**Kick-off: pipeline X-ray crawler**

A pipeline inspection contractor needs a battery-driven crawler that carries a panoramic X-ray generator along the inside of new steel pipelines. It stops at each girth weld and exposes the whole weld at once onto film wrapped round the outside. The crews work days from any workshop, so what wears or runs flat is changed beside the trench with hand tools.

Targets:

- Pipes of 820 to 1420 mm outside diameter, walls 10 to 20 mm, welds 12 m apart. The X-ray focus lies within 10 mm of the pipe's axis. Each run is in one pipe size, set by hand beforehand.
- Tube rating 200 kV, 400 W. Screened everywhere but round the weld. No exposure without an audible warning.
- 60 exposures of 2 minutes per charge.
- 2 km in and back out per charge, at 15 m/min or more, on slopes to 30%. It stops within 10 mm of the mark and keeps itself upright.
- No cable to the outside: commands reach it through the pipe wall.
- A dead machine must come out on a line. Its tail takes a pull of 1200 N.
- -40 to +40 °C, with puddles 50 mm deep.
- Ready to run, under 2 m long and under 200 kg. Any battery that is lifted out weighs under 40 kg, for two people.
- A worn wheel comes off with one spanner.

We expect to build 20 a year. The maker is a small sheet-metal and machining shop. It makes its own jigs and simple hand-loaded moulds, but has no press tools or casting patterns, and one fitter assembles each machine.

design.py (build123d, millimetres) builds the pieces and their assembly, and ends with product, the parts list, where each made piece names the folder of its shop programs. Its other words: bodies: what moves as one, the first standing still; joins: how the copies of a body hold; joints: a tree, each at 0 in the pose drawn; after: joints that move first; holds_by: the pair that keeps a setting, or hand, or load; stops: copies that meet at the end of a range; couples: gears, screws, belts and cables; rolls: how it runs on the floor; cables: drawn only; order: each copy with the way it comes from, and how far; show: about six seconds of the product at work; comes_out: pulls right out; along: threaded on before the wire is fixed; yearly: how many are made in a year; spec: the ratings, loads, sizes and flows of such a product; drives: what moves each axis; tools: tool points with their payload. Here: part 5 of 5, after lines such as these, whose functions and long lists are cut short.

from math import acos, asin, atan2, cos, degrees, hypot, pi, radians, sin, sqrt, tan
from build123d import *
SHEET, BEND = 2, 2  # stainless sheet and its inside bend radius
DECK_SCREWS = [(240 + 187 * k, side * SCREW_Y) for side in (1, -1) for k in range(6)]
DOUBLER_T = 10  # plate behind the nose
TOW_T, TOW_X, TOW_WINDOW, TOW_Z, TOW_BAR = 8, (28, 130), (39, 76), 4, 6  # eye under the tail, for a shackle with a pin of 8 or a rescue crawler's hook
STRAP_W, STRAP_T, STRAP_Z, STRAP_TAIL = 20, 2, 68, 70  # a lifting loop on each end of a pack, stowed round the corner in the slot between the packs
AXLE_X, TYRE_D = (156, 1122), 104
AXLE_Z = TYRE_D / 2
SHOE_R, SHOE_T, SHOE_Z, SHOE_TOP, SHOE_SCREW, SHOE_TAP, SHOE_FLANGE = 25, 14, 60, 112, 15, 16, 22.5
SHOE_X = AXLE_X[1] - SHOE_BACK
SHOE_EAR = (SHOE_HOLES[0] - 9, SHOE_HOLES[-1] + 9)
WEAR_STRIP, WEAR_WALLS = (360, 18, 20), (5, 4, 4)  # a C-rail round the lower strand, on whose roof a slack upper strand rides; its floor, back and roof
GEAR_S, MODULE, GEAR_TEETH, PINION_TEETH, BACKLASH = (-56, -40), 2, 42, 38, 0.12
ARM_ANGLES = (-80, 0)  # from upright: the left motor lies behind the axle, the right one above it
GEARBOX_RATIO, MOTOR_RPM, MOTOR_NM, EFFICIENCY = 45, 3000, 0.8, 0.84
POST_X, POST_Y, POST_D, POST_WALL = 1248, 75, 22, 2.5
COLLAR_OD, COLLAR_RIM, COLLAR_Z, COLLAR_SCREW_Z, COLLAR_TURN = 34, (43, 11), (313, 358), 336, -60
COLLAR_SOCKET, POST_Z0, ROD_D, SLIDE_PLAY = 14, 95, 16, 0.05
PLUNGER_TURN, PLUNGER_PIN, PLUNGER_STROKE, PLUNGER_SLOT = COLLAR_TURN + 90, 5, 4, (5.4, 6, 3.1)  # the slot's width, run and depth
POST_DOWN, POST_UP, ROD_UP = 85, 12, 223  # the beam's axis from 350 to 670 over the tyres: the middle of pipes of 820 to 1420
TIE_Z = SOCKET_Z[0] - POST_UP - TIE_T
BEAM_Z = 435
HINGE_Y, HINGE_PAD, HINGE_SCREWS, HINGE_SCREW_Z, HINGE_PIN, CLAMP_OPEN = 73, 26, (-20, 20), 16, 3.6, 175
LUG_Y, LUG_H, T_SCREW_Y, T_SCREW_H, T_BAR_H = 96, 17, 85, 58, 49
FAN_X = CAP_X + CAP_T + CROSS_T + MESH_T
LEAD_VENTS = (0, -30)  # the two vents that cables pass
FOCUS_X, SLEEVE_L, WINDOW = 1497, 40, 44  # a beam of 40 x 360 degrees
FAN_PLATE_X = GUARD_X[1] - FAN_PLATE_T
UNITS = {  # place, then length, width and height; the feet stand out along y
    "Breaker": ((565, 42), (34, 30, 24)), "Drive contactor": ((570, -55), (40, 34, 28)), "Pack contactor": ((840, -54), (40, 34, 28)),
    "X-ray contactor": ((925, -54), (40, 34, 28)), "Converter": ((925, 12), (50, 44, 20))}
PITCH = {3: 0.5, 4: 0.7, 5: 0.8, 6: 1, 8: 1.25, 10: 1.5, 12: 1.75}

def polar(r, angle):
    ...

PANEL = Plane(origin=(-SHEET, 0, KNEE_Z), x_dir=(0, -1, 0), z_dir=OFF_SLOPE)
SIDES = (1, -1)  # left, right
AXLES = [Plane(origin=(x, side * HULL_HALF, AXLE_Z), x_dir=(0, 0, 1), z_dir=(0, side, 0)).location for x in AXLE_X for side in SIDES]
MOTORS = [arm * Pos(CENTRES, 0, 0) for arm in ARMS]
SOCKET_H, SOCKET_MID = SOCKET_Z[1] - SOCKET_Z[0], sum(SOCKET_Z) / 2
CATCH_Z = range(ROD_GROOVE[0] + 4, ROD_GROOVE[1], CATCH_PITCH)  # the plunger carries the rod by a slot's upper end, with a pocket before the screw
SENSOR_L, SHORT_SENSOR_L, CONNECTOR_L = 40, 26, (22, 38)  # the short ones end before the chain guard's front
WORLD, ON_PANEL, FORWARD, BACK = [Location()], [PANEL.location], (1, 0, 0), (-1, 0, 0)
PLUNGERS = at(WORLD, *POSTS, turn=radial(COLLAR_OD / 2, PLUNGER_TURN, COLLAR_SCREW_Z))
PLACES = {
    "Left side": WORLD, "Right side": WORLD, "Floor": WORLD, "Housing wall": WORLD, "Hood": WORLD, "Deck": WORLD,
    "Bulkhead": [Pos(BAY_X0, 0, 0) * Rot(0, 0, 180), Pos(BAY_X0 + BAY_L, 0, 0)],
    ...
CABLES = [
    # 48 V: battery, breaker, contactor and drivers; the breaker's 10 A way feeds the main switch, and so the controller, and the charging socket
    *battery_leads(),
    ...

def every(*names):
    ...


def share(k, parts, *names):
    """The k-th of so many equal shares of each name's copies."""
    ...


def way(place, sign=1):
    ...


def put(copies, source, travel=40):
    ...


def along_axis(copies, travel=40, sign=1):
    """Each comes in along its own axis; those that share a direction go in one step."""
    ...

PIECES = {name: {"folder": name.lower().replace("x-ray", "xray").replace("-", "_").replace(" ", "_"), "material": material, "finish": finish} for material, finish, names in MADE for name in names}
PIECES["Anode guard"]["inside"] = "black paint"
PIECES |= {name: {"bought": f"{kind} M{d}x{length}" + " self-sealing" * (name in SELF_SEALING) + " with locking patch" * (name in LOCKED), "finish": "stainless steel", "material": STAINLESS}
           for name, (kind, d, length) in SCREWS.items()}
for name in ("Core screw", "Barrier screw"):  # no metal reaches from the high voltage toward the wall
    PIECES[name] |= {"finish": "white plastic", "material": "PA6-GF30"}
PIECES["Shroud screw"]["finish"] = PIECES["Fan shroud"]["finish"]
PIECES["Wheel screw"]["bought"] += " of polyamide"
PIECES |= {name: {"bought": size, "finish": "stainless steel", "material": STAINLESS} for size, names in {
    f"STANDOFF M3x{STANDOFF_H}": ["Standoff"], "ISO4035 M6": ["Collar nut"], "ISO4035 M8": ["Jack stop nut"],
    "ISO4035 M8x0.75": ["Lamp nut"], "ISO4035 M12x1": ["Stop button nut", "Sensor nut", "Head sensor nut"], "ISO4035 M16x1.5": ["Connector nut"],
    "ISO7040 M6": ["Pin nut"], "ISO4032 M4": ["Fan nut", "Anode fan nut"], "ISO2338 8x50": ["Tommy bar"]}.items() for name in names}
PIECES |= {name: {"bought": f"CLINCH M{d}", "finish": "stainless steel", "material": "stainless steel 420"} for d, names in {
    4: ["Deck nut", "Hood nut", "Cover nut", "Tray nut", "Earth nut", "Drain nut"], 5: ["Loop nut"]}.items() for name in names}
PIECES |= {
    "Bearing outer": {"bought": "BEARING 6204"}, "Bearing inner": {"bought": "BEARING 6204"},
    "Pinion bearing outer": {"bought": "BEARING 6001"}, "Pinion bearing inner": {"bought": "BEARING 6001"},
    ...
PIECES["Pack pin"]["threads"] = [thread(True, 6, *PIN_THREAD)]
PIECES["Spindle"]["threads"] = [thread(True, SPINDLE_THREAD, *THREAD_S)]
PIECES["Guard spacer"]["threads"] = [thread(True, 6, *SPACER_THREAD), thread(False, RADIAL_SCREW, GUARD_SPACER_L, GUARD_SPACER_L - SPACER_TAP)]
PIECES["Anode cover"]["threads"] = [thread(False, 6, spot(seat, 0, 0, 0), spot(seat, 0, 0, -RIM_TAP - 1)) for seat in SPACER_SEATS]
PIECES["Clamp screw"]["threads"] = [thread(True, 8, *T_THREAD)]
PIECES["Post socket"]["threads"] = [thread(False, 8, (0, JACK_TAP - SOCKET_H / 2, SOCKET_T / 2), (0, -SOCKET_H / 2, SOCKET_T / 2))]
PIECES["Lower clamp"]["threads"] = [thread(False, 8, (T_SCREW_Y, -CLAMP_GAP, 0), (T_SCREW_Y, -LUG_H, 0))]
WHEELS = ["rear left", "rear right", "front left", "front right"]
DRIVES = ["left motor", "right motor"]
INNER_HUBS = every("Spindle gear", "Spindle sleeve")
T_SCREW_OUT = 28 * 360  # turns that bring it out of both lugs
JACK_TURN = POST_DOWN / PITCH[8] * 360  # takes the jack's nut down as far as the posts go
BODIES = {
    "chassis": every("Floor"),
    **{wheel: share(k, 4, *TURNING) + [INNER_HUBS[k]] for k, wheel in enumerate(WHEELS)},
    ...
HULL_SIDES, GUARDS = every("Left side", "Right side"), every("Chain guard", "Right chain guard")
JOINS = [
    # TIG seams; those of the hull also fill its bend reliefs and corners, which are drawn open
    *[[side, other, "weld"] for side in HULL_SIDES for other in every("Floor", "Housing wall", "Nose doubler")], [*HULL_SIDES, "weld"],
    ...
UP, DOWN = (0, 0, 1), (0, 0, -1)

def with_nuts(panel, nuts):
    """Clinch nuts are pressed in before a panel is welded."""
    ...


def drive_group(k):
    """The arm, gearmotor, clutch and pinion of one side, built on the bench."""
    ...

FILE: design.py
def axle_steps(k):
    """A cartridge is built on the bench and bolted in from outside; its sprocket and hub follow from inside."""
    mine, out, inward = lambda *names: share(k, 4, *names), way(AXLES[k]), way(AXLES[k], -1)
    bearings, aside = list(zip(mine("Bearing outer"), mine("Bearing inner"))), [0, -SIDES[k % 2] * 48, 0]
    onward = [[113, 0, 0], [0, 0, 250]] if k < 2 else [[0, 0, 250]]
    return [
        {"group": WHEELS[k] + " cartridge", "steps": [
            {"put": mine("Spindle")}, put(bearings[1], inward, 90), put(mine("Inner spacer"), inward, 80), put(mine("Outer spacer"), inward, 80), put(bearings[0], inward, 60),
            put(mine("Bearing housing"), inward, 100), put(mine("Circlip"), out, 50), put(mine("Lip seal"), out, 50), put(mine("Housing O-ring"), inward, 70),
            put(mine("Drive key", "Wheel key"), UP, 50)]},
        put([f"@{WHEELS[k]} cartridge"], out, 90), put(mine("Housing screw"), out),
        {"put": mine("Sprocket"), "path": [aside, *onward]}, {"put": [INNER_HUBS[k]], "path": [[0, aside[1] * 0.55, 0], *onward]},
        {"put": mine("Spindle circlip"), "path": [[0, aside[1] * 0.25, 0], *onward]}]


def wheel_steps(k):
    mine, out = lambda *names: share(k, 4, *names), way(AXLES[k])
    return [{"group": WHEELS[k] + " wheel", "steps": [{"put": mine("Wheel hub")}, put(mine("Tyre"), out, 60), put(mine("Half-axle"), way(AXLES[k], -1), 50), put(mine("Wheel screw"), out)]},
            put([f"@{WHEELS[k]} wheel"], out, 70), put(mine("Wheel nut"), out)]


def pack_steps(k):
    mine, name = lambda *names: share(k, 2, *names), ("left pack", "right pack")[k]
    return [
        {"group": name + " cover", "steps": [{"put": mine("Pack cover")}, put(mine("Pack pad"), DOWN, 100)]},
        {"group": name, "steps": [
            {"put": mine("Pack tray")}, *along_axis(mine("Pack nut", "Cover nut", "Loop nut"), 10), put(mine("Pack heater"), UP, 60), put(mine("Pack plug", "Pack fuse"), UP, 80), *along_axis(mine("Plug screw")),
            put(mine("Pack strip"), DOWN), put(mine("Pack spacer"), DOWN), put(mine("Pack side pad"), UP, 60),
            put(every("Battery")[4 + 5 * k:9 + 5 * k], UP, 100), put(every("Battery spacer")[2 + 6 * k:8 + 6 * k], UP, 100), put([f"@{name} cover"], UP, 100), *along_axis(mine("Cover screw")),
            *along_axis(mine("Lifting loop"), STRAP_TAIL + 10), *along_axis(mine("Loop screw"))]},
        put(["@" + name], UP, 100), *along_axis(mine("Pack screw"))]


def post_steps(k):
    """The rod goes in from below, with its guide ring on."""
    mine, name = lambda *names: share(k, 2, *names), ("left post", "right post")[k]
    return [
        {"group": name + " rod", "steps": [{"put": mine("Post rod")}, put(mine("Rod guide"), DOWN, 20)]},
        {"group": name + " screw", "steps": [{"put": mine("Collar screw")}, *along_axis(mine("Collar nut"), 20, -1)]},
        {"group": name, "steps": [
            {"put": mine("Post tube")}, put(mine("Post collar"), UP), put(mine("Collar bush"), UP), put([f"@{name} rod"], DOWN, 280), put([f"@{name} screw"], way(PLACES["Collar screw"][k])),
            *along_axis(every("Plunger body", "Plunger pin") if k else every("Collar plug"))]},
        put(["@" + name], UP, 150)]


ORDER = [
    {"put": ["Floor-1"]}, put(["Tow eye-1"], DOWN), *[step for k, wall in enumerate(every("Bulkhead")) for step in (with_nuts(wall, share(k, 2, "Tray nut")), put(["@" + wall], UP, 100))],
    put(GUARDS, UP, 120),
    *[step for k, side in enumerate(HULL_SIDES) for step in (with_nuts(side, share(k, 2, "Deck nut") + every("Hood nut")[2 * k:2 * k + 2] + every("Earth nut", "Drain nut") * k), put(["@" + side], (0, SIDES[k], 0), 150))],
    with_nuts("Housing wall-1", every("Hood nut")[4:]), put(["@Housing wall-1"], UP, 120), put(["Nose doubler-1"], UP, 120),
    drive_group(0), {"put": ["@left motor group"], "turn": {"at": [AXLE_X[0], 0, AXLE_Z], "axis": [0, 1, 0], "angle": -ARM_ANGLES[0]}, "from": list(UP), "travel": 240},
    *axle_steps(0), {"put": ["Keypad-1"], "path": [[0, -25, 0], [0, 0, 120]]}, *along_axis(every("Keypad screw", "Breather", "Earth screw", "Drain screw")),
    {"put": every("Breather nut"), "path": [[0, -25, 0], [0, 0, 140]]},
    drive_group(1), put(["@right motor group"], UP, 240), *axle_steps(1),
    *[{"put": [ring_], "path": [[0, -side * 19.5, 0], [0, 0, 150]]} for ring_, side in zip(every("Doubler ring"), SIDES)], *axle_steps(2), *axle_steps(3),
    {"put": every("Wear strip")[::2], "path": [[-WEAR_STRIP[0], 0, 0], [0, 0, 130]]}, put(every("Wear strip")[1::2], UP, 130),
    *[{"put": [copy], "path": [[SHOE_EAR[0] - SHOE_X - SHOE_R - 5, 0, 0], [0, -side * 2, 0], [0, 0, 130]]} for copy, side in zip(every("Chain shoe"), SIDES)], put(every("Shoe screw"), UP),
    {"put": every("Chain"), "in_place": "threaded"}, {"put": ["Receiver-1"], "path": [[20, 0, 0], [0, 0, 130]]}, put(every("Receiver screw"), UP),
    *along_axis(every("Water sensor", "Pipe-end sensor", "Obstacle sensor", "Sounder", "Nose connector"), 50), *along_axis(every("Sensor nut")[:4], 42),
    {"put": every("Sensor nut")[4:], "path": [[SHEET + DOUBLER_T - 1 - SHORT_SENSOR_L, 0, 0], [0, 30, 0], [0, 0, 120]]}, {"put": ["Connector nut-1"], "path": [[SHEET + DOUBLER_T - 1 - CONNECTOR_L[0], 0, 0], [0, -30, 0], [0, 0, 120]]},
    put(every("Hull heater", "Hull side pad", "Hull fuse"), UP, 130),
    *[step for k, block in enumerate(every("Battery")[:4]) for step in (
        {"group": block, "steps": [{"put": [block]}, *along_axis(share(k, 4, "Terminal boot"), 20)]}, put(["@" + block], UP, 130))], put(every("Battery spacer")[:2], UP, 130),
    {"group": "electrics", "steps": [{"put": ["Electronics tray-1"]}, put(every("Standoff"), DOWN), put(["Hull pad-1"], DOWN), put(["Edge trim-1"], (0, 1, 0)), put(["Tray grommet-1"], UP)]},
    put(["@electrics"], UP, 60), put(every("Tray screw"), UP),
    {"group": "controller", "steps": [{"put": ["Controller board-1"]}, put(["Tilt sensor-1"], UP, 10)]}, put(["@controller"], UP),
    put(every("Driver board", "X-ray board", *UNITS), UP), put(every("Board screw", "Unit screw"), UP),
    {"group": "deck", "steps": [
        {"put": ["Deck-1"]}, put(every("Deck socket"), DOWN), put(every("Deck socket screw", "Pack pin"), UP), put(every("Pin nut"), DOWN), put(every("Plug gasket"), UP)]},
    put(["Deck gasket-1"], UP, 120), put(every("Gasket spacer")[:len(DECK_SCREWS)], UP), put(["@deck"], UP, 140), put(every("Deck screw"), UP),
    {"group": "hood", "steps": [
        {"put": ["Hood-1"]}, *along_axis(every("Lamp", "Stop button", "Main switch", "Charge socket")), *along_axis(every("Toggle switch", "Start button"), sign=-1),
        *along_axis(every("Bush nut", "Lamp nut", "Stop button nut", "Switch nut", "Charge socket nut")), put(["Hood connector-1", "Roof gasket-1"], DOWN), put(["Roof screw-1"], UP)]},
    put(every("Hood gasket"), way(PANEL.location)), *along_axis(every("Gasket spacer")[len(DECK_SCREWS):]), put(["@hood"], UP, 130), *along_axis(every("Hood screw")),
    *[step for k in range(4) for step in wheel_steps(k)], *pack_steps(0), *pack_steps(1),
    put(["Mast foot-1"], FORWARD), put(every("Stop screw", "Foot screw"), FORWARD), put(["Post socket-1"], FORWARD), put(every("Socket screw", "Pinch screw"), FORWARD, 50),
    *post_steps(0), *post_steps(1), {"put": ["Tie bar-1"], "path": [[0, 0, -50], [60, 0, 0]]}, *along_axis(every("Tie screw")),
    put(["Jack screw-1"], UP, 190), put(["Jack nut-1"], DOWN, 115), put(["Jack stop nut-1"], DOWN, 20),
    put(["Saddle plate-1"], UP), put(every("Rod screw", "Floating screw"), UP), put(every("P-clip"), FORWARD), put(every("P-clip screw"), FORWARD),
    put(["Lower clamp-1"], UP), put(every("Saddle screw"), UP), put(["Clamp liner-1"], UP, 80),
    {"group": "transformer", "steps": [{"put": ["Transformer-1"]}, put(["Core disc-1"], BACK), put(every("Core screw")[:2], BACK)]},
    {"group": "tank head", "steps": [
        {"put": ["Tank head-1"]}, put(["Tank O-ring-1"], FORWARD), put(["Lead disc-1"], FORWARD), *along_axis(every("Bellows", "Feedthrough", "Grommet", "Core pillar") + ["Thermostat-1"]),
        put(["@transformer"], FORWARD), put(every("Core screw")[2:], FORWARD, 110), put(["Core disc-2"], FORWARD), put(["Multiplier-1"], FORWARD),
        put(["Barrier-1"], FORWARD, 370), *along_axis(every("Barrier screw"))]},
    {"group": "anode cover", "steps": [{"put": ["Anode cover-1"]}, put(["Lead ring-1"], BACK), put(["Tank O-ring-2"], BACK)]},
    {"group": "anode", "steps": [{"put": ["X-ray tube-1"]}, put(["Anode O-ring-1"], FORWARD), put(["@anode cover"], FORWARD, 50), put(["Radiator-1"], FORWARD), put(["Anode bolt-1"], FORWARD, 130)]},
    {"group": "guard ring", "steps": [
        {"put": ["Guard ring-1"]}, put(["Fan plate-1"], BACK, 50), put(every("Fan plate screw"), BACK, 50), put(every("Anode fan frame", "Anode fan rotor"), BACK, 50),
        put(every("Anode fan screw"), FORWARD, 50), put(every("Anode fan nut"), BACK), put(["Head sensor-1"], FORWARD), put(["Head sensor nut-1"], BACK, 50)]},
    {"group": "fan cap", "steps": [
        {"put": ["Fan cap-1"]}, put(["Grille cross-1"], FORWARD, 50), put(["Grille mesh-1"], FORWARD, 50), put(["Fan frame-1", "Fan rotor-1"], FORWARD, 50), put(every("Fan screw"), BACK), put(every("Fan nut"), FORWARD)]},
    {"group": "generator", "steps": [
        {"put": ["Barrel-1"]}, put(["Tank flange-1"], BACK), put(["Tank flange-2"], FORWARD), put(["Lead lining-1"], BACK, 460), put(["Lead sleeve-1"], FORWARD, 160), put(["Lead sleeve-2"], FORWARD, 70),
        put(["@tank head"], BACK, 460), put(["@anode"], FORWARD, 270), *along_axis(every("Tank screw")), put(["Oil plug-1"], BACK), put(["Inverter-1"], BACK), put(every("Inverter screw"), BACK, 20),
        put(["Anode flex-1"], (0, *[round(v, 5) for v in polar(1, LEAD_VENTS[1])])), put(["Fan shroud-1"], BACK, 220), *along_axis(every("Shroud screw")), put(["@fan cap"], BACK), *along_axis(every("Cap screw")),
        *along_axis(every("Guard spacer") + ["Thermostat-2"]), put(["Anode guard-1"], FORWARD, 150), *along_axis(every("Guard screw")), put(["@guard ring"], FORWARD, 50),
        put(["Guard clip-1"], (0, 1, 0)), put(["Guard clip-2"], (0, -1, 0)), *along_axis(every("Clip screw"))]},
    put(["@generator"], UP, 150), put(["Clamp liner-2"], UP, 80), put(["Upper clamp-1"], UP, 80), put(every("Lower hinge leaf", "Upper hinge leaf"), (0, -1, 0)), *along_axis(every("Hinge screw")),
    {"group": "T-screw", "steps": [{"put": ["Clamp screw-1"]}, put(["Tommy bar-1"], FORWARD, 50)]}, put(["@T-screw"], UP, 50)]

RATIO = GEARBOX_RATIO * GEAR_TEETH / PINION_TEETH
WHEEL_NM = round(MOTOR_NM * RATIO * EFFICIENCY)  # 33 N m a side, and 60 rpm is 20 m/min

product = {
    "name": "Pipeline radiography crawler with panoramic X-ray generator",
    "yearly": 20,
    "pieces": PIECES,
    "bodies": BODIES,
    "joins": JOINS,

    "joints": [
        *[{"name": wheel, "type": "hinge", "on": "chassis", "moves": wheel, "at": list(axle.position), "axis": [0, 1, 0]} for wheel, axle in zip(WHEELS + DRIVES, AXLES + MOTORS)],
        {"name": "posts", "type": "slide", "on": "chassis", "moves": "posts", "at": [POST_X, POST_Y, SOCKET_MID], "axis": [0, 0, 1], "range": [-POST_DOWN, POST_UP],
         "after": {"jack": JACK_TURN}, "holds_by": ["Post socket-1", "Post tube-1"]},
        {"name": "jack", "type": "screw", "on": "chassis", "moves": "jack", "at": [POST_X, 0, TIE_Z], "axis": [0, 0, -1], "pitch": PITCH[8], "range": [0, JACK_TURN]},
        {"name": "rods", "type": "slide", "on": "posts", "moves": "generator", "at": [POST_X, POST_Y, COLLAR_SCREW_Z], "axis": [0, 0, 1], "range": [0, ROD_UP],
         "after": {"plunger": PLUNGER_STROKE}, "holds_by": ["Collar screw-1", "Post rod-1"]},
        {"name": "plunger", "type": "slide", "on": "posts", "moves": "plunger", "at": [round(v, 3) for v in PLUNGERS[1].position], "axis": way(PLUNGERS[1]), "range": [0, PLUNGER_STROKE]},
        {"name": "clamp", "type": "hinge", "on": "generator", "moves": "clamp lid", "at": [POST_X, -HINGE_Y - HINGE_PIN, BEAM_Z], "axis": [1, 0, 0], "range": [0, CLAMP_OPEN],
         "after": {"T-screw": T_SCREW_OUT}, "holds_by": ["Clamp screw-1", "Lower clamp-1"]},
        {"name": "T-screw", "type": "screw", "on": "generator", "moves": "T-screw", "at": [POST_X, T_SCREW_Y, BEAM_Z], "axis": [0, 0, 1], "pitch": PITCH[8], "range": [0, T_SCREW_OUT], "comes_out": True},
        *[{"name": fan, "type": "hinge", "on": "generator", "moves": fan, "at": [x, 0, BEAM_Z], "axis": [1, 0, 0]} for fan, x in (("fan", FAN_X), ("anode fan", FAN_PLATE_X))]],
    "stops": [
        {"joint": "posts", "at": -POST_DOWN, "between": ["Tie bar-1", "Stop screw-1"]}, {"joint": "posts", "at": POST_UP, "between": ["Tie bar-1", "Post socket-1"]},
        {"joint": "rods", "at": 0, "between": ["Saddle plate-1", "Post collar-1"]}, {"joint": "rods", "at": ROD_UP, "between": ["Post rod-1", "Collar screw-1"]},
        *[{"joint": "plunger", "at": end, "between": ["Plunger pin-1", "Plunger body-1"]} for end in (0, PLUNGER_STROKE)],
        {"joint": "clamp", "at": 0, "between": ["Clamp liner-2", "Barrel-1"]}, {"joint": "clamp", "at": CLAMP_OPEN, "between": ["Hinge screw-3", "Hinge screw-1"]},
        {"joint": "jack", "at": 0, "between": ["Jack nut-1", "Tie bar-1"]}, {"joint": "jack", "at": JACK_TURN, "between": ["Jack nut-1", "Jack stop nut-1"]},
        {"joint": "T-screw", "at": 0, "between": ["Clamp screw-1", "Upper clamp-1"]}],
    "couples": [  # the clutches are engaged; they let go only when the crawler is switched off or flat, so that it can be pulled out of the pipe
        *[{"follows": DRIVES[k], "drive": WHEELS[k], "ratio": -GEAR_TEETH / PINION_TEETH, "between": [f"Pinion-{k + 1}", f"Spindle gear-{k + 1}"]} for k in (0, 1)],
        *[{"follows": WHEELS[k + 2], "drive": WHEELS[k], "between": [f"Sprocket-{k + 3}", f"Sprocket-{k + 1}"], "belt": f"Chain-{k + 1}"} for k in (0, 1)]],
    "drives": [
        *[{"joint": WHEELS[k], "by": share(k, 2, "Gearmotor case", "Gearmotor shaft"), "rated": WHEEL_NM, "peak": 1.5 * WHEEL_NM, "speed": round(6 * MOTOR_RPM / RATIO)} for k in (0, 1)],
        {"joint": "fan", "by": ["Fan frame-1", "Fan rotor-1"], "rated": 0.005, "peak": 0.01, "speed": 18000},
        {"joint": "anode fan", "by": every("Anode fan frame", "Anode fan rotor"), "rated": 0.018, "peak": 0.03, "speed": 42000}],
    "rolls": {"along": [1, 0, 0], "wheels": [[wheel, f"Tyre-{k + 1}"] for k, wheel in enumerate(WHEELS)]},
    "tools": [{"on": "X-ray tube-1", "at": [FOCUS_X, 0, BEAM_Z], "payload_kg": 0}],
    # 48 V: four hull blocks, a 32 A fuse in each pair. The breaker's 30 A way feeds both drivers' bridges by the drive contactor (limited to 9 A each). Its 10 A way feeds the charging
    # socket and, by the key switch, the controller (8 A fuse), which passes 48 V on by 2 A fuses to the hull's heater mat and to each driver's logic, clutch and heater,
    # and by a 1 A fuse to the stop button and the coils behind it.
    # 12 V 1.5 A and 5 V 0.5 A: the controller's converters, for receiver, sensors, panel and keypad. Each driver makes its own 12 V and 5 V.
    # 120 V, a 10 A fuse in each pack: both in series, by the pack contactor to the converter, and on by the X-ray contactor to the inverter (5 A).
    # 60 V: each pack feeds its own heater mat, from the plug's plus through the mat and by two more poles to minus; a 2 A fuse and an isolated switch on the controller close that loop.
    # 24 V 2 A: the converter, for the X-ray board, its coil and both fans. The pack contactor's coil hangs on the controller, so the key switches 120 V off too.
    # Each motor: its driver's bridge, by a black lead; its Hall sensors and gearbox heater by the grey one; its clutch by the driver's own output.
    # Water, pipe-end and obstacle sensors, receiver, keypad, panel and the three heater mats: each a plug of the controller and its own grey cable.
    # The head sensor: a plug of the controller too, by the nose connector, three cores of the generator's lead, the inverter's terminals and the flex.
    # The tube's filament: the inverter's filament supply, by two cores of the feedthrough to the filament transformer in the multiplier, and the tube's plug.
    # The stop button's first pole drops the drive and the pack contactor, its second the X-ray contactor: bridges and beam go dead. The clutches stay in and the
    # drivers short the windings, as they do unless a processor runs them, so the crawler stops and creeps no faster than 6 mm/s on a slope of 30%.
    # The key switch's second pole lies in the beam's loop too. That loop closes only while current flows in the warning sounder, an output of the X-ray board;
    # a watchdog there, and the controller by the pack contactor, each end an exposure. Fans and both thermostats, which lie in series: the inverter's terminals.
    # The hull blocks are charged through the panel's socket, whose earth pin is bonded to the hull; the packs are lifted off and charged by their plugs.
    # The screen of the generator's lead bonds the tank to the hull. Lugs, ferrules and cable ties aren't drawn
    "cables": CABLES,
    "order": ORDER,
    "show": [
        {"move": {"jack": JACK_TURN}, "seconds": 0.4}, {"move": {"posts": -POST_DOWN}, "seconds": 0.6}, {"move": {"posts": POST_UP}, "seconds": 0.6},
        {"move": {"plunger": PLUNGER_STROKE}, "seconds": 0.1}, {"move": {"rods": COLLAR_SCREW_Z - POST_Z0 - CATCH_Z[3]}, "seconds": 0.8}, {"move": {"plunger": 0}, "seconds": 0.1},
        {"move": {"roll": 560, "fan": 720}, "seconds": 1.8}, {"move": {"roll": 460, "fan": 1080}, "seconds": 0.6},
        {"move": {"fan": 2160, "anode fan": 1440}, "light": True, "seconds": 1, "steady": True}, {"move": {"roll": 900, "fan": 2880, "anode fan": 2880}, "seconds": 1.4}],
    "spec": {"grams": 160000, "volts": 48, "hot": dict.fromkeys(every("Hull heater", "Pack heater"), 25),
             "loads": [{"on": "Tow eye-1", "newtons": 1200, "way": [-1, 0, 0], "at": [TOW_WINDOW[0], 0, TOW_Z + TOW_BAR + 5]}]}}  # towed with its wheels skidding
